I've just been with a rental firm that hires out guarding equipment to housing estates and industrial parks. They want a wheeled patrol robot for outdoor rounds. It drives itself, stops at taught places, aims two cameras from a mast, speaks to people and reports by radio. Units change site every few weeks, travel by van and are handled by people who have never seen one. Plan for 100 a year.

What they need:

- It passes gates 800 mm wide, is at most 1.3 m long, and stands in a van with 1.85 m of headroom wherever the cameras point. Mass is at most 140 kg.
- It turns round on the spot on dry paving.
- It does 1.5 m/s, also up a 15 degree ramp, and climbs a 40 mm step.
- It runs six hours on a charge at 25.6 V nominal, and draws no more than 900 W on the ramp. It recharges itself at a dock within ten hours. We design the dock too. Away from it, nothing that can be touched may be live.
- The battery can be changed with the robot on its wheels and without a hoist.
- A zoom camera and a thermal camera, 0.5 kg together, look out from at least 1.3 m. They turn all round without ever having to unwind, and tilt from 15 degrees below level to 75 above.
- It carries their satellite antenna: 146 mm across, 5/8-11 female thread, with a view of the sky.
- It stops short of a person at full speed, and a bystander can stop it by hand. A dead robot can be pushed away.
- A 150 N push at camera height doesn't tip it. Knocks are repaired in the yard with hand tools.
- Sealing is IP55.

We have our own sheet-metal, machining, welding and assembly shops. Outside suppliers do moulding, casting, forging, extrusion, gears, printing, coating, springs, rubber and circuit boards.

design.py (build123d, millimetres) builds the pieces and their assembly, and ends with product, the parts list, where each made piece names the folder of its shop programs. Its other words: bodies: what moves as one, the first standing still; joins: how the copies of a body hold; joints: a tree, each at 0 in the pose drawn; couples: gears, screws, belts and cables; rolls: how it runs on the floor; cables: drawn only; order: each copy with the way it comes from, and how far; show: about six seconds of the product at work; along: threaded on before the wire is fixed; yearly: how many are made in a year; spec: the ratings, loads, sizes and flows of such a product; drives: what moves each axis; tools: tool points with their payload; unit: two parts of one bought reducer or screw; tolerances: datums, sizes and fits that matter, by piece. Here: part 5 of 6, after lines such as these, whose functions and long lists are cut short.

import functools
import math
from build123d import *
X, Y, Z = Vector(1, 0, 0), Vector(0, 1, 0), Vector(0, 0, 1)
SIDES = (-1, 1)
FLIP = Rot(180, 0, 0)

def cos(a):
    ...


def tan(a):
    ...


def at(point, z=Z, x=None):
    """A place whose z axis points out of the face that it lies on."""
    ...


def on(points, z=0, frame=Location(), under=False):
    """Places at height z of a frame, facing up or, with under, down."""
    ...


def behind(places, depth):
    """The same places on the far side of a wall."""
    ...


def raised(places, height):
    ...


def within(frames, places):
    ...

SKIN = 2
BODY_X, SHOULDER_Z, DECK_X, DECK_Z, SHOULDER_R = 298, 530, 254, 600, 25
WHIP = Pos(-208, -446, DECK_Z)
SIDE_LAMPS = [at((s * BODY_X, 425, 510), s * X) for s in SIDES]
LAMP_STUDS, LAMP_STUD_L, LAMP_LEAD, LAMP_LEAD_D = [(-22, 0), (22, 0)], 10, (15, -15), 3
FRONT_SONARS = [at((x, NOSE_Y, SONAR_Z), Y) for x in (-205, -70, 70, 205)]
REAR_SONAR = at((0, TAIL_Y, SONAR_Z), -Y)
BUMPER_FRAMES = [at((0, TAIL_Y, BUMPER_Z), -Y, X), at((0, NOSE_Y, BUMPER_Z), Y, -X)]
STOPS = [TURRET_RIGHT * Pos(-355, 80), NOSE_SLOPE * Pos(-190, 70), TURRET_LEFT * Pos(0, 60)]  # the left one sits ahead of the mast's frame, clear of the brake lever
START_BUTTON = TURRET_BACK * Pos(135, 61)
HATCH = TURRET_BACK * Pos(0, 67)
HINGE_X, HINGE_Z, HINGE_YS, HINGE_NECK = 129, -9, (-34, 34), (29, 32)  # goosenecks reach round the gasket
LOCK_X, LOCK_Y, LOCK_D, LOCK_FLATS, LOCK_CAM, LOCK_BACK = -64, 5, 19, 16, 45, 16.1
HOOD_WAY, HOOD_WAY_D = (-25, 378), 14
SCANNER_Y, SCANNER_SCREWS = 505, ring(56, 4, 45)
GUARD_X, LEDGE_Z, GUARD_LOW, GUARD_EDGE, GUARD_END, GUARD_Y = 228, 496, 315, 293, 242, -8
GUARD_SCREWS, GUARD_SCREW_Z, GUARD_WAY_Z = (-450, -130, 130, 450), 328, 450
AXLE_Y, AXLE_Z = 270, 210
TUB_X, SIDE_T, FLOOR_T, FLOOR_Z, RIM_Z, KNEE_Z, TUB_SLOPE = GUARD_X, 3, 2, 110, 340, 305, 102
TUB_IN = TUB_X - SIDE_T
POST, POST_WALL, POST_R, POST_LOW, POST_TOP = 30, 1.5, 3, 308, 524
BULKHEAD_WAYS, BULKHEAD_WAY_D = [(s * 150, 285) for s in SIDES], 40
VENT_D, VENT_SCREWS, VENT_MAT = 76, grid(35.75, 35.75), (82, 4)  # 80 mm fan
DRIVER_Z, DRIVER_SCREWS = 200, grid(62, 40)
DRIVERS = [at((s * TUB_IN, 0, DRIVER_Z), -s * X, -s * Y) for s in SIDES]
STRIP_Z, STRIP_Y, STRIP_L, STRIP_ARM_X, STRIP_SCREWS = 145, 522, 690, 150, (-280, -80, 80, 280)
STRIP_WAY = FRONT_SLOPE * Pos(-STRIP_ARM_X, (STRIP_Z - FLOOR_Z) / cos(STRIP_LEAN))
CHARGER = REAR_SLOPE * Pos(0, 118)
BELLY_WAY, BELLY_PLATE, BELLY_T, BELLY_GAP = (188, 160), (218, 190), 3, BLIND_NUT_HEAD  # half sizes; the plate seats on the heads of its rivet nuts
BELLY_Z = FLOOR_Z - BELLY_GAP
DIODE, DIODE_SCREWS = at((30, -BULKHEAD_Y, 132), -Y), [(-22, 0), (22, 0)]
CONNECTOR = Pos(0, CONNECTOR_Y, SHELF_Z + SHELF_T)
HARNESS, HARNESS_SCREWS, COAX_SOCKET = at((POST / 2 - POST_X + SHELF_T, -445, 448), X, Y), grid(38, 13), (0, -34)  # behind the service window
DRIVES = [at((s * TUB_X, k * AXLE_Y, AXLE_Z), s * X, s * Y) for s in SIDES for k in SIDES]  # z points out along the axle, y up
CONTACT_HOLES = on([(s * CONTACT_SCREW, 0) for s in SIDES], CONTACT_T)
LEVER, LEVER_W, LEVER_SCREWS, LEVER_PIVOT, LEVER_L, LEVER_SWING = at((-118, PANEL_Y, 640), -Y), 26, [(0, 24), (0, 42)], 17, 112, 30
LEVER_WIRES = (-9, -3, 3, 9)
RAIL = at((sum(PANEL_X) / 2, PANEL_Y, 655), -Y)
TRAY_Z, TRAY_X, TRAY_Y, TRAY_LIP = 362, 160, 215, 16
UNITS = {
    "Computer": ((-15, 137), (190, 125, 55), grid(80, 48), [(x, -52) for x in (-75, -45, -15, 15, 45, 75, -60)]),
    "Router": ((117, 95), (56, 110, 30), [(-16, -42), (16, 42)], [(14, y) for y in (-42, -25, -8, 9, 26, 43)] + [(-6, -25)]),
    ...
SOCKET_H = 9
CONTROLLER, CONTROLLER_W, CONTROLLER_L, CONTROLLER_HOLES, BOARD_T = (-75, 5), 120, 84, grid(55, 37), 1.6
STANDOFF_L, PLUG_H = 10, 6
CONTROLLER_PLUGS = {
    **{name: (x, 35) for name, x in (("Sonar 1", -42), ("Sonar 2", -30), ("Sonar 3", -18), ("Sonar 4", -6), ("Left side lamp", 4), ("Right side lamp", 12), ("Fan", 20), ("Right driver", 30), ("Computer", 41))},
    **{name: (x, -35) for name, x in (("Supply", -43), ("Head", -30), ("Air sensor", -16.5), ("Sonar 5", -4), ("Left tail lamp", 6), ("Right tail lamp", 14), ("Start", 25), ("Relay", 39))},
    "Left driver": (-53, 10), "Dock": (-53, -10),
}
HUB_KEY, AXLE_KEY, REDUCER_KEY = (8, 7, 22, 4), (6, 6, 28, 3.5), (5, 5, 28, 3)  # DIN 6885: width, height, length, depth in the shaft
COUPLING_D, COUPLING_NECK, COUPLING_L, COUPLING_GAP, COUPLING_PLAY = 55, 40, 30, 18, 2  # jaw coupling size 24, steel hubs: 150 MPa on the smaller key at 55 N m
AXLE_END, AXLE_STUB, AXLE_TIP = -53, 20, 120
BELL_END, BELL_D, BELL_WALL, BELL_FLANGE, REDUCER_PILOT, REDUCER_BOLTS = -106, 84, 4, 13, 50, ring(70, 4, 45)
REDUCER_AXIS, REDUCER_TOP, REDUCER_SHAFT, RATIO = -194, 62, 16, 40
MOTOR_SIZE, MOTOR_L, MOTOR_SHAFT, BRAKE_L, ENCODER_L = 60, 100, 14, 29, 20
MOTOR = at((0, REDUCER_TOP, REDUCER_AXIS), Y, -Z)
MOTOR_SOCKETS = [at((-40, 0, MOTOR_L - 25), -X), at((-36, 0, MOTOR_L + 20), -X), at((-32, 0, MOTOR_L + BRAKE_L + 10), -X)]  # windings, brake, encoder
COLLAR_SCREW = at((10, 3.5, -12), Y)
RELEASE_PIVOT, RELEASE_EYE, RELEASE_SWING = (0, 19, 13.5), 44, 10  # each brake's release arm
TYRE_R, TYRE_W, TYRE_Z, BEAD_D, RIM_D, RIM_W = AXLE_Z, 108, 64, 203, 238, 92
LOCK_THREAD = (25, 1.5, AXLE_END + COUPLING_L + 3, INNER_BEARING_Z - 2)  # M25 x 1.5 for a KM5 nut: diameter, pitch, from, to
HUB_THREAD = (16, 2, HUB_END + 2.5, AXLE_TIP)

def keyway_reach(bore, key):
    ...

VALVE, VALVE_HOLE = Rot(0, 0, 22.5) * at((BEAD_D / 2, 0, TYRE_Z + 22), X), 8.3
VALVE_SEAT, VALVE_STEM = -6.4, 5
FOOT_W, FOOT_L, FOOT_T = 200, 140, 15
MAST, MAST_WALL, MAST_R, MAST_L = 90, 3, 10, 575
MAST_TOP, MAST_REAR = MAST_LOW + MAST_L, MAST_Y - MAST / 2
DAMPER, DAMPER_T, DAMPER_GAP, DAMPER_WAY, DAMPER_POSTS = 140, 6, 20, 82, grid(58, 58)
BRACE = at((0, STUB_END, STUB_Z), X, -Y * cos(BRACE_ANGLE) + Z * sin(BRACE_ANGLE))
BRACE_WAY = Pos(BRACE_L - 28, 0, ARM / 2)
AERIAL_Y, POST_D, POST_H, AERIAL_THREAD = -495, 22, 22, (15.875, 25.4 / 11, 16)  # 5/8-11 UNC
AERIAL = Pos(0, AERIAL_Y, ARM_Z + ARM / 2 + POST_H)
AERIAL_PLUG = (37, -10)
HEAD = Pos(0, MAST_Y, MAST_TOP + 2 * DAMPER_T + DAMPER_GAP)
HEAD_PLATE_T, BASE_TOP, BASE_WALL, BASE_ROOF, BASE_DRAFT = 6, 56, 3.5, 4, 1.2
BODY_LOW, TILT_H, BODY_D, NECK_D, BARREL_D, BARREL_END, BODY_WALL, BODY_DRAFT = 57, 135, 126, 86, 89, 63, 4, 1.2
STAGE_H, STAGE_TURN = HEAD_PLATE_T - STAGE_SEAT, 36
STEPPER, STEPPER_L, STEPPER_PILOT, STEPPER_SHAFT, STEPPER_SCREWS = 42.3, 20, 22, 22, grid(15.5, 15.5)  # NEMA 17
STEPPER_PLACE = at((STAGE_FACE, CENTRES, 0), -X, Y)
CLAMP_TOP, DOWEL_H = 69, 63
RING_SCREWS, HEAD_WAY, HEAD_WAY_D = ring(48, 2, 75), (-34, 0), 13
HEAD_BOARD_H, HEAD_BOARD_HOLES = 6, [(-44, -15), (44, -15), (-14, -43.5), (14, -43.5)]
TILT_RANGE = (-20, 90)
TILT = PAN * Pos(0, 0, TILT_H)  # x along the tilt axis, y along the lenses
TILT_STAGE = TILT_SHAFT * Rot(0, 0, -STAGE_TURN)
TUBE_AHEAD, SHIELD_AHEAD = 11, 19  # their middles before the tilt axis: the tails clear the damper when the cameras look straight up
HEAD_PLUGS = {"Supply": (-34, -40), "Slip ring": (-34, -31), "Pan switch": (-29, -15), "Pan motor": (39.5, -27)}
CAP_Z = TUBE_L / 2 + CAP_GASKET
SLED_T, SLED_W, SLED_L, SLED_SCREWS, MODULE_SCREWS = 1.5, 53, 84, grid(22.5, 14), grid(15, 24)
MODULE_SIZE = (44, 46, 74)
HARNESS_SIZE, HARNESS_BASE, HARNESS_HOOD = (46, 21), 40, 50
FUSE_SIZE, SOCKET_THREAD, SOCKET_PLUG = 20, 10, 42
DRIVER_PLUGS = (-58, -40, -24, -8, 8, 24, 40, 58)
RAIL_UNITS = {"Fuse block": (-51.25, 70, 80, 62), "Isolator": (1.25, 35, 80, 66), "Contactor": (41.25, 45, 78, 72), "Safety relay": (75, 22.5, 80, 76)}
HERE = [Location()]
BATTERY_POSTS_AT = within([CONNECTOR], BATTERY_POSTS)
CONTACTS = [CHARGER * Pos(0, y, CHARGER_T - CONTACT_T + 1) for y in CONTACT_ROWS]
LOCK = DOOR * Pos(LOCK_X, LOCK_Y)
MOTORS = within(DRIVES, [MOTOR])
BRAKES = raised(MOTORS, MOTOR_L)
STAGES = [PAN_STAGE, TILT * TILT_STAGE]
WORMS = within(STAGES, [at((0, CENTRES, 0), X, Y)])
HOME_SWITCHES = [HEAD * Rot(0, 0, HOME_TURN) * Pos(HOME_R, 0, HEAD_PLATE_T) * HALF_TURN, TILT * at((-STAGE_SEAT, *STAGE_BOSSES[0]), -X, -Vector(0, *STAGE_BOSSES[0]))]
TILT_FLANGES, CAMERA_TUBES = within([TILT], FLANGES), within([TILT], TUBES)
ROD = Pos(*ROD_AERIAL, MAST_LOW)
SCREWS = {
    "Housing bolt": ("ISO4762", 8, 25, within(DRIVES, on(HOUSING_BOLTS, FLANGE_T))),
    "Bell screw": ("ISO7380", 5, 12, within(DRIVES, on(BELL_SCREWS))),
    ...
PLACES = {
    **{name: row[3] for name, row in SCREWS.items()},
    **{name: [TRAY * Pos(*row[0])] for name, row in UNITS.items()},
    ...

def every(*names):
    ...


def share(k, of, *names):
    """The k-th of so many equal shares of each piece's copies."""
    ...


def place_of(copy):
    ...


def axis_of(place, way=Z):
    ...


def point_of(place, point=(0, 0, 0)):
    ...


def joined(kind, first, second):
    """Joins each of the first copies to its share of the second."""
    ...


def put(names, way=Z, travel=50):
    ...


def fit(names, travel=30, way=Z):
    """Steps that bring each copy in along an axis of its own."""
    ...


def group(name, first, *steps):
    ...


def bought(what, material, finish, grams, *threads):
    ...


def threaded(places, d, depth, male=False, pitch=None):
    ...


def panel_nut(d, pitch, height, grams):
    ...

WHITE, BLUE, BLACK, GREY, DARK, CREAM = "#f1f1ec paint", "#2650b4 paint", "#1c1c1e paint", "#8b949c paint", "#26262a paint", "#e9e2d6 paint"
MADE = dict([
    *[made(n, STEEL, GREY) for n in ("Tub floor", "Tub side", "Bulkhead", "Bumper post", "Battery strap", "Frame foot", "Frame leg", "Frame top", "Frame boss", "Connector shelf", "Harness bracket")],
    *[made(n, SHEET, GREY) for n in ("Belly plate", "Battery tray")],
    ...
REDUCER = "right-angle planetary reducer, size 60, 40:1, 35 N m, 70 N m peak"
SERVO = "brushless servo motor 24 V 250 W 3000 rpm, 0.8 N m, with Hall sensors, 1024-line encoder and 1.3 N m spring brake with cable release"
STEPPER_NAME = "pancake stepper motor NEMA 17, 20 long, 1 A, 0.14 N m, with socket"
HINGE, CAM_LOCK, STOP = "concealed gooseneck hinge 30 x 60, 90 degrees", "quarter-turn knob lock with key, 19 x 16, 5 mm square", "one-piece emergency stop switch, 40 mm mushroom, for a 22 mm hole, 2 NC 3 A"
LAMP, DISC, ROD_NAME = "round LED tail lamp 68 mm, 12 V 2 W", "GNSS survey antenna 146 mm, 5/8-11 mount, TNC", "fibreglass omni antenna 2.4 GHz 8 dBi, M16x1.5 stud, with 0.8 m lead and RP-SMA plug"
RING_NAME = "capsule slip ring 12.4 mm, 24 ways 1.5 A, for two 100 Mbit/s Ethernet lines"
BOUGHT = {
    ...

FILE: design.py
    "Charge diode": bought("potted ideal diode module 40 V 20 A", "aluminium", "black paint", 55, threaded(on(DIODE_SCREWS, under=True), 4, 8)),
    # one name for differently keyed inserts: 4 and 5 ways, Ethernet and coaxial
    **{name: bought("sealed bulkhead connector, M16x1.5 mount, with its screwed plug", "brass", "nickel", 28, threaded(HERE, 16, SOCKET_THREAD, True, 1.5)) for name in ("Mast socket", "Head socket")},
    "Tyre valve": bought("clamp-in tyre valve, 90 degrees, for an 8.3 mm hole, with seal and cap", "aluminium", "black paint", 9, threaded([Pos(0, 0, VALVE_STEM)], 8, 8, True, 1)),
    "Valve nut": panel_nut(8, 1, 4, 2.5),
    "Clutch ring": {**bought("torque-limiting tolerance ring 20 x 10, slips at 3.5 N m", "spring steel", "stainless steel", 1.5), "flexible": True},
    "Tube plug": bought("ribbed end plug for square tube 30 x 30 x 1.5", "LDPE", "black plastic", 5),
    "Mast nut": bought("stainless closed-end rivet nut M6 for a 9 mm hole, flush head", "stainless steel 304", "stainless steel", 3.5, threaded(HERE, 6, 13)),
    "Mast grommet": bought("sealing grommet for a 20 mm hole, for leads of 5 and 3 mm, 3 mm panel", "rubber", "black rubber", 2.6),
    "Arm grommet": bought("rubber grommet for a 12 mm hole, 12 x 5, 2 mm panel", "rubber", "black rubber", 0.8),
    "Motor driver": bought("two-channel brushless motor driver 24 V, 2 x 30 A, CAN, with safe torque off, braking chopper and separately fed brake outputs", "aluminium", "dark grey paint", 520, threaded(on(DRIVER_SCREWS, under=True), 4, 9)),
    "Fan": bought("fan 80 x 25, 12 V 2 W, with M4 inserts", "PBT", "black plastic", 85, threaded(on(VENT_SCREWS, under=True), 4, 10)),
    "Vent filter": bought("fan filter 80 mm with louvres, IP55", "ABS", "black plastic", 30),
    "Filter mat": bought("open-cell air filter mat 82 x 4, water-repellent", "foam", "dark grey plastic", 1),
    "Bump strip": bought("safety edge 34 x 26 on aluminium rail, 700 long, 8k2", "aluminium and EPDM", "black rubber", 510, threaded(on([(x, 0) for x in STRIP_SCREWS], under=True), 5, 12)),
    "Battery": bought("lithium iron phosphate battery 25.6 V 60 Ah, flat pack with 120 A protection board, thermistor, RS-485 gauge and drawer socket", "ABS", "#2c3e50 plastic", 13500),
    "Tray mount": bought("rubber buffer mount 20 x 20 M6, stud 18 mm and tapped hole", "steel and natural rubber", "black rubber", 21, threaded(HERE, 6, 18, True), threaded([Pos(0, 0, TRAY_Z - SKIN - RIM_Z)], 6, 7)),
    "Damper buffer": bought("rubber buffer mount 16 x 20 M5, 40 Shore, stud 20 mm and tapped hole", "steel and natural rubber", "light grey plastic", 13, threaded(HERE, 5, 20, True), threaded([Pos(0, 0, DAMPER_GAP)], 5, 7)),
    "Din rail": bought("DIN rail TS 35 x 7.5, 186 long", "zinc steel", "zinc steel", 65),
    "Rail stop": bought("snap-on end stop with steel claw for a 35 mm top-hat rail, 6 wide", "PA6", "grey plastic", 8),
    "Reducer case": bought(REDUCER, "steel and aluminium", "aluminium", 1300, threaded(on(REDUCER_BOLTS, 0, MOTOR), 4, 12)),
    "Reducer output": bought(REDUCER, "steel", "steel", 520),
    "Reducer input": bought(REDUCER, "steel", "steel", 110, threaded(raised([COLLAR_SCREW], -4.1), 3, 8)),
    "Wheel motor": bought(SERVO, "steel and copper", "black paint", 1000),
    "Wheel motor rotor": bought(SERVO, "steel", "steel", 380),
    "Wheel brake": bought(SERVO, "steel", "zinc steel", 350),
    "Release arm": bought(SERVO, "steel", "zinc steel", 4),
    "Wheel encoder": bought(SERVO, "PA6", "black plastic", 60),
    "Axle coupling hub": bought("steel jaw coupling hub size 24, bore 20 with keyway", "steel", "blackened steel", 320, threaded([at((0, COUPLING_NECK / 2, -COUPLING_L / 2), Y)], 5, COUPLING_NECK / 2 - keyway_reach(AXLE_STUB, AXLE_KEY))),
    "Reducer coupling hub": bought("steel jaw coupling hub size 24, bore 16 with keyway", "steel", "blackened steel", 350, threaded([at((0, COUPLING_NECK / 2, -COUPLING_L / 2), Y)], 5, COUPLING_NECK / 2 - keyway_reach(REDUCER_SHAFT, REDUCER_KEY))),
    "Coupling spider": bought("jaw coupling spider size 24, 98 Shore A, 60 N m", "TPU", "red plastic", 20),
    "Circlip": {**bought("internal circlip for a 52 bore, 2 thick, DIN 472", "spring steel", "blackened spring steel", 8.8), "flexible": True},
    "Wheel seal": bought("rotary shaft seal 30 x 47 x 7, type AS, nbr", "rubber", "black rubber", 16),
    "Head seal": bought("rotary shaft seal 20 x 28 x 4, type A, nbr", "rubber", "black rubber", 2.5),
    "Shaft nut": bought("self-locking bearing nut KM5 M25x1.5", "steel", "steel", 25, threaded([FLIP], 25, 7, pitch=1.5)),
    "Rim": bought("cast aluminium rim 3.00 x 8, 4 x 100, machined spokes", "aluminium A356", "aluminium", 1650),
    "Tyre": bought("pneumatic tyre 4.00-8, 420 x 108, tubeless, 230 kg", "rubber", "black rubber", 2000),
    "Hub cap": bought("push-in wheel centre cap 56 mm", "ABS", "chrome", 14),
    "Hinge leaf": bought(HINGE, "stainless steel 304", "stainless steel", 11),
    "Hinge strap": bought(HINGE, "stainless steel 304", "stainless steel", 23),
    "Lock barrel": bought(CAM_LOCK, "zinc die-cast", "chrome", 35, threaded(HERE, LOCK_D, 16, True, 1)),
    "Lock plug": bought(CAM_LOCK, "zinc die-cast", "chrome", 20, threaded(behind(HERE, LOCK_BACK + 1.8), 4, 8)),
    "Lock cam": bought("cranked locking cam 45 x 14, 5 mm square", "zinc steel", "zinc steel", 12),
    "Lock nut": panel_nut(LOCK_D, 1, 3, 3.2),
    "Start button": bought("lit push button 16 mm, green LED 12 V, IP65", "brass and PC", "#8fe0c0 plastic", 18, threaded(HERE, 16, 14, True, 1)),
    "Start button nut": panel_nut(16, 1, 2.5, 2.3),
    "Stop button": bought(STOP, "PA6", "yellow plastic", 42, threaded(HERE, 22, 13, True, 1.5)),
    "Stop button head": bought(STOP, "PA6", "red plastic", 14),
    "Stop button nut": panel_nut(22, 1.5, 6, 4),
    "Side lamp": bought("LED side marker lamp 30 mm, amber, 12 V 0.5 W", "PC", "#e8862a plastic", 12, threaded(HERE, 12, 16, True, 1)),
    "Side lamp nut": panel_nut(12, 1, 4, 4.6),
    "Whip antenna": bought("whip antenna 4G, 120 mm, SMA bulkhead", "TPU and brass", "black plastic", 16, threaded(HERE, 6.35, 10, True, 0.706)),
    "Whip nut": bought("SMA bulkhead nut 1/4-36", "brass", "nickel", 0.4, threaded([FLIP], 6.35, 2, pitch=0.706)),
    "Ultrasonic sensor": bought("ultrasonic range sensor 40 kHz, 5 V, M18x1, IP67", "PBT", "black plastic", 12, threaded(HERE, 18, 20, True, 1)),
    "Sonar nut": panel_nut(18, 1, 3, 3),
    "Loudspeaker": bought("waterproof loudspeaker 82 mm with grille, 4 ohm 15 W", "ABS", "black plastic", 190),
    "Breather": bought("pressure breather plug M12x1.5", "PA6", "black plastic", 4, threaded(HERE, 12, 8, True, 1.5)),
    "Breather nut": panel_nut(12, 1.5, 2.8, 1.9),
    "Laser scanner": bought("laser scanner 30 m, 77 x 38, 12 V 3 W, Ethernet, two switching field outputs, IP65", "PC", "black plastic", 190, threaded(on(SCANNER_SCREWS, under=True), 4, 7)),
    "Tail lamp": bought(LAMP, "ABS", "black plastic", 30, threaded(on(LAMP_STUDS), 4, LAMP_STUD_L, True)),
    "Tail lamp lens": bought(LAMP, "PC", "#7a1c24 plastic", 12),
    "Cable holder": bought("screw-on cable tie mount with M5 brass insert", "PA6", "black plastic", 2, threaded([FLIP], 5, 8)),
    "Rod antenna base": bought(ROD_NAME, "aluminium", "chrome", 110, threaded(HERE, 16, FOOT_T, True, 1.5)),
    "Rod antenna": bought(ROD_NAME, "glass fibre", "#4a5260 plastic", 110),
    "Disc antenna": bought(DISC, "aluminium", "#3a3c3e paint", 330, threaded([FLIP], AERIAL_THREAD[0], 18, pitch=AERIAL_THREAD[1])),
    "Disc antenna dome": bought(DISC, "ASA", "white plastic", 70),
    "Air sensor": bought("temperature, humidity and gas sensor 12 V, RS-485", "ABS", "white plastic", 25),
    "Preload washer": {**bought("wave spring washer for bearing 6201, 31.6 x 26.4 x 0.4, 50 N", "spring steel", "bright steel", 0.7), "flexible": True},
    "Stepper motor": bought(STEPPER_NAME, "steel and aluminium", "black paint", 126, threaded(on(STEPPER_SCREWS), 3, 4.5)),
    "Stepper shaft": bought(STEPPER_NAME, "stainless steel 303", "ground steel", 5.5),
    "Home switch": bought("reflective optical switch 5 V", "PC", "black plastic", 3),
    "Board spacer": bought("hexagon standoff M3 x 6, male and female", "brass", "brass", 1.1, threaded(HERE, 3, 5, True), threaded([Pos(0, 0, HEAD_BOARD_H)], 3, 4.5)),
    "Slip ring": bought(RING_NAME, "ABS", "black plastic", 16),
    "Slip ring rotor": bought(RING_NAME, "ABS", "black plastic", 4),
    "Sealing plug": bought("push-in rubber sealing plug for an 8 mm hole", "rubber", "white rubber", 0.2),
    "Glass window": bought("coated glass window 46 x 3", "glass", "clear", 12),
    "Germanium window": bought("coated germanium window 46 x 3", "germanium", "#30303c paint", 26),
    "Zoom camera": bought("network zoom block camera 1080p, 12 V 4 W", "aluminium", "black paint", 260, threaded(on(MODULE_SCREWS, under=True), 3, 6)),
    "Thermal camera": bought("network thermal camera core 640 x 512, 19 mm lens, 12 V 3 W", "aluminium", "black paint", 220, threaded(on(MODULE_SCREWS, under=True), 3, 6)),
}
MADE["Shell"]["inside"] = MADE["Nose"]["inside"] = DARK
MADE["Axle"]["threads"] = [t for d, pitch, z0, z1 in (LOCK_THREAD, HUB_THREAD) for t in threaded([Pos(0, 0, z1)], d, z1 - z0, True, pitch)]

CORNERS = ("rear left", "front left", "rear right", "front right")
TURNING = ("Reducer output", "Reducer key", "Reducer coupling hub", "Reducer set screw", "Coupling spider", "Axle coupling hub", "Axle set screw", "Axle key", "Axle", "Shaft nut", "Wheel bearing inner ring",
           "Inner spacer", "Hub key", "Wheel hub", "Hub washer", "Hub nut", "Wheel stud", "Rim", "Tyre", "Tyre valve", "Valve nut", "Wheel nut", "Hub cap")
WORM_PARTS = ("Worm", "Worm set screw", "Worm screw", "Worm washer", "Stepper shaft", "Worm bearing inner ring")
STAGE_PARTS = ("Worm bracket", "Bearing keeper", "Keeper screw", "Worm bearing outer ring", "Stepper motor", "Stepper screw", "Stage screw", "Home switch", "Switch screw")
BODIES = {
    "frame": ["Tub floor-1"],
    **{f"{c} wheel": share(k, 4, *TURNING) for k, c in enumerate(CORNERS)},
    **{f"{c} rotor": share(k, 4, "Wheel motor rotor", "Reducer input", "Collar screw") for k, c in enumerate(CORNERS)},
    "pan body": [*every("Pan spindle", "Spindle dowel", "Slip ring rotor", "Rotor O-ring", "Head half", "Joint screw"), "Clutch ring-1", "Worm wheel-1", *every("Head seal")[1:],
                 *share(0, 2, "Head bearing inner ring"), *share(1, 2, "Head bearing outer ring", *STAGE_PARTS)],
    "cameras": [*every("Tilt shaft", "Tilt sleeve", "Tilt flange", "Stop pin", "Flange set screw", "Flange dog screw", "Flange O-ring", "Flange circlip", "Camera tube", "Camera screw", "Sealing plug", "Cap gasket", "Rear cap", "Front cap", "Cap screw", "Window O-ring",
                       "Glass window", "Germanium window", "Window washer", "Camera sled", "Sled screw", "Zoom camera", "Thermal camera", "Module screw", "Left sunshield", "Right sunshield", "Shield screw"),
                *every("Head key"), "Clutch ring-2", "Worm wheel-2", *share(1, 2, "Head bearing inner ring")],
    "pan worm": share(0, 2, *WORM_PARTS),
    "tilt worm": share(1, 2, *WORM_PARTS),
    "hatch": [*every("Hatch", "Hatch gasket", "Hinge strap", "Lock barrel", "Lock nut"), *share(1, 2, "Hinge stud", "Hinge nut")],
    "lock": every("Lock plug", "Lock cam", "Lock screw"),
    "release lever": every("Release lever"),
    **{f"{c} release": share(k, 4, "Release arm") for k, c in enumerate(CORNERS)},
}

JOINS = [
    # MIG welds on steel
    *joined("weld", every("Tub side", "Bulkhead", "Bumper post", "Post tie", "Strip arm"), "Tub floor"),
    *[[b, s, "weld"] for b in every("Bulkhead") for s in every("Tub side")],
    *joined("weld", "Post tie", "Bumper post"),
    *joined("weld", "Post tie", 2 * every("Tub side")),
    *joined("weld", "Strip arm", "Strip carrier"),
    *joined("weld", "Frame leg", "Frame foot"),
    *joined("weld", every("Frame leg", "Frame boss"), "Frame top"),
    *joined("weld", "Bumper strap", every("Rear bumper", "Front bumper")),
    *joined("weld", "Bumper spacer", "Bumper strap"),
    ["Connector shelf-1", "Bulkhead-1", "weld"],
    ["Harness bracket-1", "Bumper post-1", "weld"],
    # TIG welds on aluminium
    *joined("weld", every("Nose", "Rear frame", "Turret", "Shell ledge"), "Shell"),
    *joined("weld", every("Turret front", "Turret back"), "Turret"),
    *joined("weld", every("Turret front", "Turret back"), "Shell"),
    *[[ledge, end, "weld"] for ledge in every("Shell ledge") for end in every("Nose", "Rear frame")],
    *joined("weld", every("Hatch frame", "Turret back"), "Hatch rebate"),
    *joined("weld", every("Lamp lip", "Service lip"), "Rear frame"),
    *joined("weld", "Battery tray", "Belly plate"),
    *joined("weld", every("Hood base", "Hood top"), "Hood wall"),
    *joined("weld", ["Mast foot-1", "Damper plate-1"], "Mast"),
    *joined("weld", ["Arm flange-1", "Arm cap-1", "Arm brace-1", "Antenna post-1"], "Arm"),
    *joined("weld", ["Arm flange-2", "Arm brace-1"], "Arm stub"),
    # pressed-in nuts and studs
    *joined("crimp", "Rivet nut", "Bumper post"),
    *joined("crimp", "Mast nut", "Mast"),
    *joined("crimp", "Belly nut", "Tub floor"),
    *joined("crimp", "Stub nut", "Arm stub"),
    *joined("press", every("Tub nut M4") + every("Tub nut M5")[:4], "Tub floor"),
    *joined("press", every("Tub nut M5")[4:], "Tub side"),
    *[[c, f"Bulkhead-{1 + k % 2}", "press"] for k, c in enumerate(every("Tub nut M6")[:8])],
    *joined("press", every("Tub nut M6")[8:], "Battery tray"),
    *joined("press", "Controller standoff", "Electronics tray"),
    *joined("press", "Rail nut", "Power panel"),
    *joined("press", "Shell nut M3", "Shell"),
    *joined("press", "Shell nut M5", "Rear frame"),
    *joined("crimp", "Shell nut M6", "Shell ledge"),
    *joined("press", "Hinge stud", ["Turret back-1", "Hatch-1"]),
    *joined("press", "Tube plug", "Strip carrier"),  # it holds by ribs that aren't drawn
    *joined("press", "Strip bush", "Strip carrier"),
    *joined("press", "Mast grommet", "Mast"),
    # self-adhesive foam and rubber
    *joined("glue", "Belly gasket", "Belly plate"),
    *joined("glue", "Lamp gasket", "Lamp lip"),
    *joined("glue", "Service gasket", "Service lip"),
    *joined("glue", "Ledge gasket", "Wheel guard"),
    *joined("glue", "Hatch gasket", "Hatch"),
    *joined("glue", "Battery pad", "Battery strap"),
    *joined("glue", "Damper plate", "Damper sleeve"),
    # bedded on a sealant that lets go when the screws are out; the screws carry the load
    *joined("glue", "Head base", "Head plate"),
    ["Head half-1", "Head half-2", "glue"],
    *joined("glue", "Camera tube", "Tilt flange"),
    *joined("glue", "Wheel guard", "Tub side"),
    *joined("glue", "End seal", "Tub floor"),
    *joined("glue", "Arm flange", "Mast"),
    # the units clip on with a sprung foot, and come off with a screwdriver
    *joined("snap", every(*RAIL_UNITS, "Rail stop"), "Din rail"),
    # wheel drives
    *joined("clamp", "Reducer input", "Wheel motor rotor"),
    *joined("press", "Wheel bearing inner ring", "Axle"),
    *joined("press", "Wheel seal", "Bearing housing"),
    *joined("press", "Tyre", "Rim"),  # levered over the flange, and seated by its air
    *joined("press", "Hub cap", "Rim"),  # it holds by spring clips that aren't drawn
    # head
    *joined("press", [every("Head bearing outer ring")[k] for k in (0, 2, 3)], every("Head plate", "Head half")),
    # each wheel drives through its ring, and slips on it at 3.5 N m
    *joined("press", "Clutch ring", "Worm wheel"),
    *joined("press", "Clutch ring", every("Pan spindle", "Tilt shaft")),
    *joined("press", "Head seal", ["Head base-1", "Head half-1", "Head half-2"]),
    *joined("press", "Head bearing inner ring", ["Pan spindle-1", "Tilt shaft-1"]),
    *joined("press", "Worm bearing outer ring", "Worm bracket"),
    *joined("press", "Worm bearing inner ring", "Worm"),
    *joined("press", every("Spindle dowel", "Rotor O-ring"), "Pan spindle"),
    *joined("press", "Rotor O-ring", "Slip ring rotor"),
    *joined("press", every("Plate bush", "Base dowel"), "Head plate"),
    *joined("press", "Stop pin", "Tilt flange"),
    *joined("press", "Sealing plug", "Camera tube"),
]

JOINTS = [
    *[{"name": f"{c} wheel", "type": "hinge", "on": "frame", "moves": f"{c} wheel", "at": point_of(d, (0, 0, TYRE_Z)), "axis": [-1, 0, 0]} for c, d in zip(CORNERS, DRIVES)],
    *[{"name": f"{c} rotor", "type": "hinge", "on": "frame", "moves": f"{c} rotor", "at": point_of(m), "axis": [0, 0, 1]} for c, m in zip(CORNERS, MOTORS)],
    {"name": "pan", "type": "hinge", "on": "frame", "moves": "pan body", "at": point_of(HEAD, (0, 0, BODY_LOW)), "axis": [0, 0, 1]},
    # the controller's range; the stop pins meet the ends of their tracks 1.7 degrees beyond it
    {"name": "tilt", "type": "hinge", "on": "pan body", "moves": "cameras", "at": point_of(TILT), "axis": axis_of(TILT, X), "range": list(TILT_RANGE)},
    {"name": "pan worm", "type": "hinge", "on": "frame", "moves": "pan worm", "at": point_of(WORMS[0]), "axis": axis_of(WORMS[0])},
    {"name": "tilt worm", "type": "hinge", "on": "pan body", "moves": "tilt worm", "at": point_of(WORMS[1]), "axis": axis_of(WORMS[1])},
    {"name": "hatch", "type": "hinge", "on": "frame", "moves": "hatch", "at": point_of(HATCH, (HINGE_X, 0, HINGE_Z)), "axis": axis_of(HATCH, Y), "range": [0, 90], "after": {"lock": 90}, "holds_by": "hand"},
    # the lock's own tumblers hold the plug once the key is out; they and the key aren't drawn
    {"name": "lock", "type": "hinge", "on": "hatch", "moves": "lock", "at": point_of(LOCK), "axis": axis_of(LOCK), "range": [0, 90], "holds_by": ["Lock plug-1", "Lock barrel-1"]},
    # one lever behind the hatch lifts all four brakes, so that a dead robot can be pushed; its return spring and stops aren't drawn
    {"name": "brake release", "type": "hinge", "on": "frame", "moves": "release lever", "at": point_of(LEVER, (0, 0, LEVER_PIVOT)), "axis": [-1, 0, 0], "range": [0, LEVER_SWING], "holds_by": ["Release lever-1", "Release base-1"]},
    *[{"name": f"{c} release", "type": "hinge", "on": "frame", "moves": f"{c} release", "at": point_of(b, RELEASE_PIVOT), "axis": axis_of(b, X), "range": [0, RELEASE_SWING]} for c, b in zip(CORNERS, BRAKES)],
]


def drive_steps(k):
    """A gearmotor goes down into the tub, onto its pilot and its own two screws; its axle cartridge comes in from outside."""
    def own(*names):
        return share(k, 4, *names)

    out, name = Vector(axis_of(DRIVES[k])), CORNERS[k]
    rings = [share(2 * k + i, 8, "Wheel bearing inner ring", "Wheel bearing outer ring") for i in (0, 1)]
    return [
        group(f"{name} gearmotor", own("Reducer case", "Reducer output", "Reducer input"),
              put(own("Reducer key"), Z, 10), put(own("Motor bell"), out, 45), *fit(own("Reducer screw")),
              put(own("Reducer coupling hub"), out, 100), *fit(own("Reducer set screw")), put(own("Coupling spider"), out, 80), put(own("Housing O-ring", "Bell O-ring"), out, 10),
              put(own("Wheel motor", "Wheel motor rotor", "Wheel brake", "Release arm", "Wheel encoder"), Z, 35), *fit(own("Motor screw"), 20), *fit(own("Collar screw"), 40)),
        {"put": [f"@{name} gearmotor"], "path": [list(-SIDE_T * out), [0, 0, 220]]}, *fit(own("Bell screw")),
        group(f"{name} cartridge", own("Bearing housing"),
              put(rings[1], -out, 90), put(own("Outer spacer"), -out, 75), put(own("Inner spacer"), -out, 75), put(rings[0], -out, 30), put(own("Circlip"), -out, 15),
              put(own("Wheel seal"), out, 15), put(own("Axle"), out, 130), put(own("Shaft nut"), -out, 45), put(own("Axle key"), Z, 10),
              put(own("Axle coupling hub"), -out, 40), *fit(own("Axle set screw")), put(own("Pilot O-ring"), -out, 70)),
        put([f"@{name} cartridge"], out, 80),
        *fit(own("Housing bolt")),
        put(own("Hub key"), Z, 10),
        group(f"{name} hub", own("Wheel hub"), *fit(own("Wheel stud"), 40)),
        put([f"@{name} hub"], out, 60), put(own("Hub washer"), out, 30), put(own("Hub nut"), out, 30),
    ]


def wheel_steps(k):
    out, name = axis_of(DRIVES[k]), f"{CORNERS[k]} tyre and rim"
    valve = {"put": share(k, 4, "Tyre valve"), "path": [axis_of(DRIVES[k] * VALVE, -12 * Z), axis_of(DRIVES[k], 40 * Z)]}
    return [group(name, share(k, 4, "Rim"), valve, *fit(share(k, 4, "Valve nut")), put(share(k, 4, "Tyre"), out, 120)), put(["@" + name], out, 130), *fit(share(k, 4, "Wheel nut")), put(share(k, 4, "Hub cap"), out, 35)]


def worm_group(k, name):
    def own(*names):
        return share(k, 2, *names)

    way = Vector(axis_of(WORMS[k]))
    return group(name, own("Worm bracket"), put(own("Worm bearing inner ring", "Worm bearing outer ring"), -way, 10),
                 put(own("Bearing keeper"), -way, 10), *fit(own("Keeper screw"), 10), put(own("Worm"), way, 50), put(own("Worm washer"), -way, 10), *fit(own("Worm screw"), 10),
                 put(own("Stepper motor", "Stepper shaft"), way, 30), *fit(own("Stepper screw"), 8),
                 *fit(own("Worm set screw"), 8))  # tightened with the rotor pushed 0.2 back on its spring, so that no thrust reaches the motor


def head_bearing(k):
    return share(k, 4, "Head bearing inner ring", "Head bearing outer ring")


def camera_steps(k):
    def own(*names):
        return share(k, 2, *names)

    out, ahead, side = Vector(axis_of(TILT_FLANGES[k])), Vector(axis_of(TILT, Y)), ("left", "right")[k]
    return [
        put([f"Head seal-{k + 2}"], out, 35), put(own("Flange O-ring"), out, 30), put(own("Head key"), -Z, 8),
        group(f"{side} flange", own("Tilt flange"), put(own("Stop pin"), -out, 15)),
        put([f"@{side} flange"], out, 30), *fit(own("Flange dog screw"), 10), *fit(own("Flange set screw"), 10), put(own("Flange circlip"), out, 10),
        put(own("Camera tube"), out, 20), *fit(own("Camera screw"), 85), put(own("Sealing plug"), out, 8),
        group(f"{side} camera", own("Front cap"), put(own("Window O-ring"), -ahead, 10), put([("Glass window-1", "Germanium window-1")[k]], -ahead, 10), put(own("Window washer"), -ahead, 10),
              put(own("Camera sled"), -ahead, 10), *fit(own("Sled screw"), 8), put([("Zoom camera-1", "Thermal camera-1")[k]], Z, 60), *fit(own("Module screw"), 10),
              put([f"Cap gasket-{k + 1}"], -ahead, 100)),
        put([f"@{side} camera"], ahead, 100), put([f"Cap gasket-{k + 3}"], -ahead, 10), put(own("Rear cap"), -ahead, 10),
        *fit(share(k, 4, "Cap screw") + share(k + 2, 4, "Cap screw"), 20),
        put(every(f"{side} sunshield".capitalize()), Z, 80), *fit(own("Shield screw"), 15),
    ]


ACROSS = Vector(axis_of(TILT, X))
ORDER = [
    {"put": ["Tub floor-1"]}, *fit(every("Tub nut M4") + every("Tub nut M5")[:4], 22),
    *[step for k, name in enumerate(("rear bulkhead", "front bulkhead")) for step in (group(name, share(k, 2, "Bulkhead"), *fit(every("Tub nut M6")[k:8:2], 250)), put(["@" + name]))],
    put(["Tub side-1"], -X), put(["Tub side-2"], X),
    put(every("Post tie")), put(every("Bumper post")), put(every("Strip arm"), Y), put(every("Strip carrier"), Y),
    put(every("Connector shelf"), Y), *fit("Harness bracket"),
    *[step for name in ("Rivet nut", "Belly nut", "Bulkhead grommet") for step in fit(name, 22)], *fit(every("Tub nut M5")[4:], 22),
    *fit("Charge diode", 20), {"put": every("Diode screw"), "path": [[0, 120, 0], [0, 0, 250]]},
    *fit("Battery connector"), *fit("Connector screw"), *fit(every("Main fuse", "Charge fuse"), 15),
    *fit("Harness socket"), *fit("Harness screw"), *fit("Antenna socket"), *fit(["Whip nut-2"], 15),
    *[step for k in range(4) for step in drive_steps(k)],
    put(every("Motor driver"), Z, 200), *fit("Driver screw"),
    *fit("Fan"), *fit("Fan screw"), *fit("Filter mat"), *fit("Vent filter"), *fit("Vent screw"),
    group("charging contacts", every("Charging block"), *fit("Charging gasket"), *fit("Contact O-ring"), *fit("Charging strip"), *fit("Contact sleeve"), *fit("Contact screw"), *fit("Contact washer"), *fit("Contact nut")),
    put(["@charging contacts"], axis_of(CHARGER), 30), *fit("Charger screw"),
    *fit("Strip grommet", 10, -Z), *fit("Strip bush", 35), *fit("Tube plug"), *fit("Bump strip"), *fit("Strip screw", 45),
    put(every("Tray mount")),
    group("tray", every("Electronics tray"), put(every("Controller standoff"), -Z, 15), put(every(*UNITS)), *fit("Unit screw"), put(every("Controller board")), *fit("Controller screw")),
    put(["@tray"], Z, 100), *fit("Tray screw"),
    group("mast frame", every("Frame top"), put(every("Frame boss")), put(every("Frame leg"), -Z), put(every("Frame foot"), -Z), *fit("Frame grommet", 15), *fit("Mast socket", 15)),
    put(["@mast frame"], Z, 120), *fit("Frame screw"),
    group("power parts", every("Power panel"), *fit("Rail nut"), *fit("Din rail"), *fit("Rail screw"), *[put(every(name), -Y, 20) for name in (*RAIL_UNITS, "Rail stop")],
          *fit(every("Release base", "Release lever")), *fit("Lever screw")),
    put(["@power parts"]), *fit("Panel screw"),
    *fit("Wheel guard", 30, X), *fit("Guard screw"), *fit("Guard grommet", 10), *fit("Ledge gasket"),
    group("shell", every("Shell"),
          put(every("Nose"), Y), group("rear frame", every("Rear frame"), put(every("Lamp lip", "Service lip"), Y, 10)), put(["@rear frame"], -Y),
          group("turret", every("Turret back"), *fit("Hatch rebate", 10, -Z), *fit("Hatch frame", 10, -Z), put(every("Turret"), Y), put(every("Turret front"), Y)), put(["@turret"]),
          *[group(f"ledge {k + 1}", [ledge], *fit(share(k, 2, "Shell nut M6"))) for k, ledge in enumerate(every("Shell ledge"))], *[put([f"@ledge {k + 1}"], -Z, 250) for k in range(2)],
          *[step for name in ("Shell nut M3", "Shell nut M5") for step in fit(name, 10)], *fit(share(0, 2, "Hinge stud"), 15, -Z),
          *[put(share(k, 2, "Hinge leaf", "Hinge strap"), axis_of(HATCH, -Z), 12) for k in range(2)],
          group("hatch", every("Hatch"), *fit(share(1, 2, "Hinge stud"), 15, -Z), *fit("Hatch gasket", 15, -Z)), put(["@hatch"], axis_of(HATCH), 30), *fit("Hinge nut", 10),
          *fit(every("Lock barrel", "Lock plug")), *fit("Lock nut", 25), *fit("Lock cam", 10, -Z), *fit("Lock screw", 10),
          *fit("Start button", 40), *fit("Start button nut", 35), *fit(every("Stop button", "Stop button head"), 60), *fit("Stop button nut", 55),
          *fit("Side lamp"), *fit("Side lamp nut", 90), *fit("Whip antenna"), *fit(["Whip nut-1"], 15), *fit(every("Ultrasonic sensor")[:4]), *fit(every("Sonar nut")[:4], 25),
          group("hood", every("Hood wall"), put(every("Hood base"), -Z), put(every("Hood top")), *fit("Breather", 15), *fit("Breather nut", 15), put(every("Laser scanner"), Y, 110), *fit("Scanner screw")),
          put(["@hood"]), *fit("Hood washer"), *fit("Hood screw"), *fit("Hood grommet", 15, -Z)),
    put(["@shell"], Z, 450), *fit("Ledge screw"), put(every("End seal"), -Z, 175), *fit("Bumper grommet", 10),
    {"put": every("Harness plug"), "path": [[20, 0, 0], [0, -150, 0]]},  # all leads of the shell, plugged in through the service window
    *fit("Loudspeaker", 40), *fit("Speaker screw"),
    group("tail", every("Rear panel"), *fit("Lamp pad"), *fit(every("Tail lamp", "Tail lamp lens")), *fit("Tail lamp nut"), *fit(every("Ultrasonic sensor")[4:]), *fit(every("Sonar nut")[4:], 25)),
    *fit(every("Lamp gasket", "Service gasket"), 10), put(["@tail"], -Y), *fit("Tail screw"),
    *[step for k, name in enumerate(("rear bumper", "front bumper")) for step in (
        group(name, every(name.capitalize()), *fit(share(k, 2, "Bumper strap"), 20, -Z), *fit(share(k, 2, "Bumper spacer"), 20, -Z)), put(["@" + name], axis_of(BUMPER_FRAMES[k])))],
    *fit("Bumper bolt"),
    *[step for k in range(4) for step in wheel_steps(k)],
    put(every("Mast gasket")),
    group("mast", every("Mast"), put(every("Mast foot"), -Z), put(["Damper plate-1"]), *fit("Mast nut", 20), *fit("Mast grommet", 15), put(every("Rod antenna base", "Rod antenna"), Z, 20),
          *[{"put": [c], "path": [axis_of(place_of(c), 30 * Z), [0, 0, -180]]} for c in every("Cable holder")], *fit("Holder screw")),  # through the open foot, already threaded on their leads
    put(["@mast"]), *fit("Mast bolt", 40),  # its five plugs are screwed on while it hangs above the turret
    group("arm", every("Arm"), put(["Arm flange-1"], Y), put(every("Arm cap"), -Y), put(every("Antenna post")), put(every("Arm brace"), -Z), put(every("Arm stub"), Y), put(["Arm flange-2"], Y),
          *fit("Arm grommet", 10), *fit("Stub nut", 12), put(every("Air sensor")), *fit("Sensor screw")),
    put(["@arm"], -Y), *fit("Arm screw", 15), put(every("Sensor cover"), Z, 70), *fit("Cover screw"), put(every("Disc antenna", "Disc antenna dome")),
    put(every("Damper sleeve")), put(every("Damper buffer")), *fit("Damper screw"), put(["Damper plate-2"]),
    group("head", every("Head plate"),
          put(every("Plate bush")), put(head_bearing(0)),
          group("spindle", every("Pan spindle"), put(["Clutch ring-1"]), put(["Worm wheel-1"]), put(head_bearing(1))), put(["@spindle"]),
          worm_group(0, "pan drive"), put(["@pan drive"], Y, 60), *fit(share(0, 2, "Stage screw")),
          *fit(["Home switch-1"], 30, -X), *fit(["Switch screw-1"]),
          put(every("Board spacer")), {"put": every("Head board"), "path": [[0, 0, 2], [0, -50, 0]]}, *fit("Head board screw"),
          group("slip ring", every("Slip ring", "Slip ring rotor"), put(every("Rotor O-ring"), Z, 10)), put(["@slip ring"], -Z, 35), *fit("Socket pillar"),
          group("head sockets", every("Socket plate"), *fit("Head socket", 15)), put(["@head sockets"], -Z), *fit("Ring screw"),  # the leads pass the bush before their housings go on
          put(every("Preload washer", "Base dowel")),
          group("base", every("Head base"), put(["Head seal-1"])), put(["@base"], Z, 80), *fit("Base screw"), *fit("Spindle dowel", 10),
          group("left half", ["Head half-1"], put(head_bearing(2), ACROSS, 65),
                group("tilt axle", every("Tilt shaft"), put(["Clutch ring-2"], -ACROSS, 100), put(["Worm wheel-2"], -ACROSS, 100), put(every("Tilt sleeve"), -ACROSS, 80)), put(["@tilt axle"], ACROSS, 100),
                worm_group(1, "tilt drive"), {"put": ["@tilt drive"], "path": [axis_of(STAGES[1], 2.05 * Y), list(120 * ACROSS)]}, *fit(share(1, 2, "Stage screw"), 40)),
          put(["@left half"], -ACROSS, 120),
          group("right half", ["Head half-2"], put(head_bearing(3), -ACROSS, 65), *fit(["Home switch-2"], 40), *fit(["Switch screw-2"], 40)),
          put(["@right half"], ACROSS, 100), *fit("Joint screw", 80),
          *camera_steps(0), *camera_steps(1), put(every("Plate O-ring"), -Z, 15)),
    put(["@head"]), *[{"put": [c], "path": [[0, 0, 10], [3 * x, 3 * y, 0]]} for c, (x, y) in zip(every("Damper nut"), DAMPER_POSTS)],
    # last, and at each change: the pack slides in along the floor between the front wheels, and a flat lifting bag raises it onto its pins and connector
    group("battery", every("Battery tray"), *fit(every("Tub nut M6")[8:]), put(every("Belly plate"), -Z), put(every("Guide pin")), *fit("Pin screw"), put(every("Belly gasket"), Z, 120), put(every("Battery"), Z, 120),
          group("battery clamp", every("Battery strap"), put(every("Battery pad"), -Z, 180)), put(["@battery clamp"], Z, 190), *fit("Strap screw")),
    {"put": ["@battery"], "path": [[0, 0, BELLY_T + 2 - BELLY_Z], [0, 850, 0]]}, *fit("Belly screw"),
]

BEND = 3.6  # bend radius over diameter
RED_LEAD, BLACK_LEAD, GREY_LEAD, ORANGE_LEAD, BLUE_LEAD = "red plastic", "black rubber", "grey plastic", "orange plastic", "blue plastic"


def out(place, length):
    return (place * Pos(0, 0, length)).position


def cable(d, finish, *way, frame=Location(), bodies=("frame",), bend=BEND):
    """Straight runs between rounded corners. A number next to an end is the height at which it turns above or below that end."""
    way = [p.position if isinstance(p, Location) else p for p in way]
    for k, end in ((1, 0), (-2, -1)):
        if isinstance(way[k], (int, float)):
            way[k] = (*tuple(way[end])[:2], way[k])
    corners = [Vector(point_of(frame, p)) for p in way]
    runs = [(b - a).normalized() for a, b in zip(corners, corners[1:])]
    marks = [[(corners[0], runs[0])]]
    for corner, a, b in zip(corners[1:], runs, runs[1:]):
        half, r = a.get_angle(b) / 2, bend * d
        middle = [(corner + (b - a).normalized() * r * (1 / cos(half) - 1), (a + b).normalized())] if half > 20 else []
        marks.append([(corner - a * r * tan(half), a), *middle, (corner + b * r * tan(half), b)])
    marks.append([(corners[-1], runs[-1])])
    return {"d": d, "finish": finish, "through": [[bodies[min(k, len(bodies) - 1)], [round(v, 2) for v in p], [round(v, 4) for v in run]] for k, row in enumerate(marks) for p, run in row]}


def socket(name, k):
    (x, y), (_, _, h), _, sockets = UNITS[name]
    return x + sockets[k][0], y + sockets[k][1], TRAY_Z + h + SOCKET_H


def plug(name):
    x, y = CONTROLLER_PLUGS[name]
    return CONTROLLER[0] + x, CONTROLLER[1] + y, TRAY_Z + STANDOFF_L - SKIN + BOARD_T + PLUG_H


def head_plug(name):
    return *HEAD_PLUGS[name], HEAD_PLATE_T + HEAD_BOARD_H + BOARD_T + PLUG_H

def terminal(name, x, row):
    """Under a unit on the rail, in one of several rows."""
    along, _, h, _ = RAIL_UNITS[name]
    return tuple(point_of(RAIL, (along + x, -h / 2, 26 + 9 * row)))


def driver_plug(s, y):
    return s * (TUB_IN - 24), y, DRIVER_Z + 54


def harness_plug(k):
    """Where the k-th of the shell's leads enters the plug, from above."""
    return tuple(point_of(HARNESS, (8 * (k % 4) - 12, HARNESS_SIZE[1], HARNESS_BASE + 15 + 10 * (k // 4))))


def from_shell(k, d, finish, *way):
    """A lead of the nose, tied along the underside of the deck to the shell's plug."""
    x, z = -200 + 6 * (k % 4), 588 - 6 * (k // 4)
    return cable(d, finish, *way, (x, 280, z), (x, -380, z), 545 + 6 * (k // 4), harness_plug(k))


def from_socket(k, d, finish, *way):
    """The same lead on the chassis' side."""
    x, y, z = point_of(HARNESS, (HARNESS_SIZE[0], 8 * (k % 4) - 12, 8 + 8 * (k // 4)))
    return cable(d, finish, (x, y, z), (x, y + 35, z), *way)


def release_cables(k):
    """The wire of a Bowden cable from the lever to a brake's release arm, and its sheath."""
    stop, eye = (point_of(BRAKES[k], (0, RELEASE_EYE, z)) for z in (BRAKE_L, RELEASE_PIVOT[2]))
    x, z = LEVER_WIRES[k], 480 + 6 * k
    nipple, mouth, start = (point_of(LEVER, (side, y, LEVER_PIVOT + 9)) for side, y in ((x / 3, -4), (x, -17), (x, -25)))
    sheath = cable(5, BLACK_LEAD, start, z, z, stop, bend=10)
    first, last = cable(1.5, "steel", nipple, mouth, bodies=("release lever", "frame")), cable(1.5, "steel", stop, eye, bodies=("frame", f"{CORNERS[k]} release"))
    return [{**first, "through": first["through"] + sheath["through"][:-1] + last["through"]}, sheath]


def motor_cables(k):
    """Windings, brake and encoder of one wheel, through the bulkhead to its driver."""
    s, e = SIDES[k // 2], SIDES[k % 2]
    z = BULKHEAD_WAYS[0][1]
    for end, (d, finish), lane, turn, y, rise in zip(within([MOTORS[k]], MOTOR_SOCKETS), ((7, ORANGE_LEAD), (4, BLACK_LEAD), (5, GREY_LEAD)), (143, 151, 158), (150, 160, 170), DRIVER_PLUGS[::-1], (-4, 4, 12)):
        plug_at = driver_plug(s, e * y)
        side = plug_at[0] - s * (0, 7, -7)[(143, 151, 158).index(lane)]
        yield cable(d, finish, end, (s * lane, e * AXLE_Y, end.position.Z), (s * lane, e * AXLE_Y, z), (s * lane, e * turn, z), (side, e * (turn - 50), z + rise), z + rise, plug_at)


FUSE_LEADS = [tuple(out(post, FUSE_SIZE)) for post in BATTERY_POSTS_AT[::2]]
MAST_PLUGS, MAST_LEADS = ([tuple(out(place, length)) for place in PLACES["Mast socket"]] for length in (SOCKET_PLUG, -SOCKET_THREAD))
TOP_PLUGS, TOP_LEADS = ([tuple(out(place, length)) for place in PLACES["Head socket"]] for length in (SOCKET_PLUG, -SOCKET_THREAD))
CONTACT_TIPS = behind(within(CONTACTS, CONTACT_HOLES), SCREWS["Contact screw"][2])
STOP_BACKS, START_BACK, FAN_LEAD = behind(STOPS, 47), behind([START_BUTTON], 28)[0], PLACES["Fan"][0] * at((40, 20, 12), X)
AERIAL_LEAD, GROMMET = point_of(AERIAL, (*AERIAL_PLUG, -12)), (BRACE * BRACE_WAY).position
REAR_LANE, LEFT_LANE = MAST_REAR + MAST_WALL + 12, MAST_WALL + 12 - MAST / 2  # through the cable holders
HEAD_Z, WAY_X = HEAD.position.Z, HEAD_WAY[0]
SWITCH_LEADS = [HEAD.inverse() * HOME_SWITCHES[0] * at((9.5, -4, 13), -Y), TILT.inverse() * HOME_SWITCHES[1] * at((5, 0, 12), -X)]
STEPPER_SOCKET = STEPPER_PLACE * at((-STEPPER / 2 - 5, 0, 4.5 - STEPPER_L), -X)
PAN_SOCKET, TILT_SOCKET = Pos(0, 0, STAGE_H) * STEPPER_SOCKET, TILT_STAGE * STEPPER_SOCKET
RING_TOP, SPINDLE_TOP = 26 - TILT_H, CLAMP_TOP - TILT_H
CAMERA_SOCKET_Y = TUBE_AHEAD + CAP_Z - SLED_L / 2 - 1 - MODULE_SIZE[2] / 2 - 6

# Rails:
#   24 V: 25.6 V 60 Ah battery, drawer connector, 100 A slow fuse on its post, isolator, fuse block; 16 mm2 single cores, 105 C. No mains is on board, and the frame carries no current.
#   charge, 10 A: the two outer strips, a diode that keeps them dead off the dock, and a 15 A fuse on the connector's post; 2.5 mm2.
#   24 V drives: 80 A slow fuse, contactor, one twin 10 mm2 lead to each driver; 52 A with all four motors at their rating, and 100 A for the seconds of their peak.
#   24 V stop circuit: 3 A fuse, safety relay; contactor coil 0.2 A, brakes 1.6 A; 0.75 mm2.
#   12 V, 15 A: 10 A fuse, converter, 2.5 mm2 to the branch breaker, and 0.75 mm2 on: computer 2.1 A on 5 A, amplifier 2.5 A on 5 A, router with scanner and cameras 1.4 A on 3 A,
#     controller with lamps, fan and sonars 1 A on 3 A and its own 2 A fuse, head board 1.3 A on 2 A.
#   5 V, 5 A: 3 A fuse, converter; satellite receiver and inertial unit. The controller and the head board make their own 5 V.
# Loads and inputs:
#   wheel motors, 13 A rated and 25 A peak each: a channel of their side's driver, 3 x 2.5 mm2; encoders: the same driver, a lead each.
#   brakes, 0.4 A each: switched by their driver, but fed only by the safety relay, so that a rolling motor can't keep them open.
#   drivers: CAN from the controller, which the computer commands over a serial line.
#   the three stop buttons, the bump strip, the scanner's stop field (1 m ahead of the bump strip at full speed, twice the way to stop on the level) and the release lever's switch: safety relay.
#     Its four contacts feed the contactor's coil, the drivers' safe torque off, the brakes and the head board: all six drives go dead and the brakes close.
#     Its override input bridges strip and field, never the buttons, for 3 s, in which the robot creeps back off what it met.
#   start button, relay state, reset and override, dock contact, five sonars, four lamps, fan, air sensor: a plug each on the controller.
#     Reset and override: a floating contact of the controller, in the safety relay's 24 V input circuit. State: the relay's signal contact.
#   battery gauge (charge, current, cell voltages, temperature): RS-485 through the drawer connector to the computer.
#   pan and tilt steppers, 1 A a phase, and their home switches: head board, on RS-485 from the controller; tilt by 7 ways of the slip ring.
#   cameras: each has its own router port, with Ethernet and 12 V, its own mast and head socket, and 6 ways of the slip ring; they stay on in a stop.
# A lead with several cores is one cable. Its plugs, ring terminals and ties, and the 150 mm of slack at each end of the mast that lets mast and head be lifted and unplugged, aren't drawn
CABLES = [
    # 24 V
    cable(8, RED_LEAD, FUSE_LEADS[0], 305, (-173, -104, 305), (-173, -104, 420), (-110, -200, 475), 500, terminal("Isolator", -9, 2)),
    cable(8, BLACK_LEAD, BATTERY_POSTS_AT[1], 318, (-173, -80, 318), (-173, -80, 430), (-80, -190, 485), 510, terminal("Isolator", 9, 2)),
    cable(8, RED_LEAD, terminal("Isolator", -9, 0), 582, 582, terminal("Fuse block", -16, 0)),
    cable(8, BLACK_LEAD, terminal("Isolator", 9, 0), 572, 572, terminal("Fuse block", -27, 0)),
    cable(8, RED_LEAD, terminal("Fuse block", 24, 1), 582, 582, terminal("Contactor", -10, 1)),
    cable(8, BLACK_LEAD, terminal("Fuse block", 14, 1), 572, 572, terminal("Contactor", 0, 1)),
    *[cable(10, BLACK_LEAD, terminal("Contactor", 7 * s, 2.5), 480 + 45 * (s > 0), (s * 90, -215, 440 + 45 * (s > 0)), (s * 115, -100, 450 + 20 * (s > 0)), (s * 120, 8, 455), (s * 172, 8, 400), (s * 172, 8, 320), 285, driver_plug(s, 8)) for s in SIDES],
    cable(6, RED_LEAD, terminal("Fuse block", -29, 2), 428, 428, socket("Converter 12 V", 0)),
    cable(4, RED_LEAD, terminal("Fuse block", -2, 2), 445, 425, socket("Converter 5 V", 0)),
    cable(3, RED_LEAD, terminal("Fuse block", 6, 1), 562, 562, terminal("Safety relay", -7, 1)),
    cable(3, BLUE_LEAD, terminal("Safety relay", 0, 0), 600, 600, terminal("Contactor", 8, 0)),
    cable(4, RED_LEAD, CONTACT_TIPS[0], out(CONTACT_TIPS[0], 25), (-60, -350, 166), point_of(DIODE, (-15, 0, 70)), point_of(DIODE, (-15, 0, 18))),
    cable(4, RED_LEAD, point_of(DIODE, (15, 15, 9)), 280, 280, FUSE_LEADS[1]),
    cable(4, BLACK_LEAD, CONTACT_TIPS[5], out(CONTACT_TIPS[5], 25), (82, -350, 272), (82, -180, 272), 272, BATTERY_POSTS_AT[3]),
    cable(3, GREY_LEAD, CONTACT_TIPS[2], out(CONTACT_TIPS[2], 60), (-110, -330, 430), (-135, -230, 430), (-135, -80, 415), 410, plug("Dock")),
    *[c for k in range(4) for c in motor_cables(k)],
    *[c for k in range(4) for c in release_cables(k)],
    # stop circuit
    cable(4, ORANGE_LEAD, STOP_BACKS[0], out(STOP_BACKS[0], 18), (100, -385, 570), 560, harness_plug(11)),
    from_socket(11, 4, ORANGE_LEAD, 470, terminal("Safety relay", 7, 3)),
    cable(4, ORANGE_LEAD, STOP_BACKS[2], out(STOP_BACKS[2], 18), (-100, 0, 585), (-172, 0, 585), (-172, -380, 585), 585, harness_plug(9)),  # joined in the plug, in series with the turret's right button
    from_shell(7, 4, ORANGE_LEAD, STOP_BACKS[1], out(STOP_BACKS[1], 30), (130, 340, 535)),
    from_socket(7, 4, ORANGE_LEAD, 462, terminal("Safety relay", 7, 1)),
    from_socket(12, 3, ORANGE_LEAD, 440, terminal("Safety relay", 7, 0)),  # the scanner's field outputs
    cable(3, ORANGE_LEAD, point_of(LEVER, (0, -25, 10)), 550, 550, terminal("Safety relay", -7, 0)),
    *[cable(5, ORANGE_LEAD, terminal("Safety relay", 3.5 * s - 3.5, 2), 548, (s * 70, -200, 540), (s * 100, 24, 500), (s * 172, 24, 410), (s * 172, 24, 320), (s * 158, 0, 280), point_of(driver, (0, 29, 67)), point_of(driver, (0, 29, 44)))
      for s, driver in zip(SIDES, DRIVERS)],
    cable(4, RED_LEAD, socket("Branch breaker", 5), 500, 520, terminal("Safety relay", -7, 3)),
    cable(4, RED_LEAD, terminal("Safety relay", 0, 3), 556, (20, -220, 556), 640, Vector(MAST_LEADS[1]) + 3 * X),
    cable(4, ORANGE_LEAD, (STRIP_ARM_X, STRIP_Y + POST, STRIP_Z), (STRIP_ARM_X, 480, STRIP_Z), out(STRIP_WAY, 12), out(STRIP_WAY, -45), (STRIP_ARM_X, 385, 440), (122, 290, 510), (114, 0, 520), 530, terminal("Safety relay", 7, 2)),
    cable(4, GREY_LEAD, terminal("Safety relay", 0, 1), 470, (-37, -170, 452), 455, plug("Relay")),
    cable(4, GREY_LEAD, START_BACK, out(START_BACK, 18), (125, -410, 545), 535, harness_plug(10)),
    from_socket(10, 4, GREY_LEAD, (-85, -180, 452), 445, plug("Start")),
    # 12 V and 5 V
    cable(6, RED_LEAD, socket("Converter 12 V", 1), 428, 428, socket("Branch breaker", 0)),
    cable(4, RED_LEAD, socket("Branch breaker", 1), 423, 423, plug("Supply")),
    cable(4, RED_LEAD, socket("Branch breaker", 2), 447, 447, socket("Computer", 0)),
    cable(4, RED_LEAD, socket("Branch breaker", 3), 432, 432, socket("Router", 0)),
    cable(4, RED_LEAD, socket("Branch breaker", 4), 424, 424, socket("Amplifier", 0)),
    cable(3, RED_LEAD, socket("Converter 5 V", 1), 417, 417, socket("Inertial unit", 0)),
    cable(3, RED_LEAD, socket("Converter 5 V", 2), 417, 417, socket("Satellite receiver", 1)),
    # data
    cable(3, GREY_LEAD, socket("Computer", 1), 440, 440, plug("Computer")),
    cable(3, GREY_LEAD, socket("Computer", 2), 440, 440, socket("Inertial unit", 1)),
    cable(3, GREY_LEAD, socket("Computer", 3), 442, 442, socket("Satellite receiver", 0)),
    cable(3, GREY_LEAD, socket("Computer", 4), 448, 448, socket("Amplifier", 1)),
    cable(5, BLUE_LEAD, socket("Computer", 5), 446, 446, socket("Router", 2)),
    cable(3, GREY_LEAD, point_of(CONNECTOR, (0, 15, 12)), point_of(CONNECTOR, (0, 35, 12)), (-60, -66, 330), (-168, -66, 330), (-168, -66, 385), (-120, -66, 440), 445, socket("Computer", 6)),
    from_shell(6, 5, BLUE_LEAD, (0, SCANNER_Y - 46, DECK_Z + 14), (HOOD_WAY[0], 420, DECK_Z + 28), (*HOOD_WAY, DECK_Z + 28), (*HOOD_WAY, 565)),
    from_socket(6, 5, BLUE_LEAD, (-90, -200, 470), (0, 60, 482), 480, socket("Router", 5)),
    cable(3, BLACK_LEAD, out(WHIP, -10), 565, 565, harness_plug(8)),
    from_socket(8, 3, BLACK_LEAD, (-80, -200, 462), 470, socket("Router", 3)),
    cable(5, BLACK_LEAD, out(ROD, -FOOT_T), 570, (30, -400, 440), point_of(HARNESS, (*COAX_SOCKET, 130)), point_of(HARNESS, (*COAX_SOCKET, 20))),
    cable(5, BLACK_LEAD, point_of(HARNESS, (*COAX_SOCKET, -12)), point_of(HARNESS, (*COAX_SOCKET, -40)), (-150, -350, 440), (-70, -200, 500), 486, socket("Router", 4)),
    *[cable(4, BLUE_LEAD, plug(name), 470 if s > 0 else 402, (s * 172, -8, 470 if s > 0 else 402), (s * 172, -8, 305), 275, driver_plug(s, -8)) for s, name in zip(SIDES, ("Left driver", "Right driver"))],
    *[cable(4, BLACK_LEAD, socket("Amplifier", 2 + (s > 0)), 462 if s < 0 else 425, (s * 108, -70, 462 if s < 0 else 435), (s * 112, -20, 480), (s * 190, GUARD_Y, 480), (s * 205, GUARD_Y, GUARD_WAY_Z), (s * (BODY_X - 28), GUARD_Y, GUARD_WAY_Z)) for s in SIDES],
    # lamps, sonars and fan
    *[from_shell(k, 3, BLACK_LEAD, out(sonar, -20), out(sonar, -70)) for k, sonar in enumerate(FRONT_SONARS)],
    *[from_socket(k, 3, BLACK_LEAD, 436 + 8 * k, plug(f"Sonar {k + 1}")) for k in range(4)],
    cable(3, BLACK_LEAD, plug("Sonar 5"), 495, (plug("Sonar 5")[0], -200, 530), (-50, -400, 540), out(REAR_SONAR, -60), out(REAR_SONAR, -20)),
    *[from_shell(4 + k, 3, GREY_LEAD, out(lamp, -16), out(lamp, -60)) for k, lamp in enumerate(SIDE_LAMPS)],
    *[from_socket(4 + k, 3, GREY_LEAD, 436 + 8 * k, plug(name)) for k, name in enumerate(("Left side lamp", "Right side lamp"))],
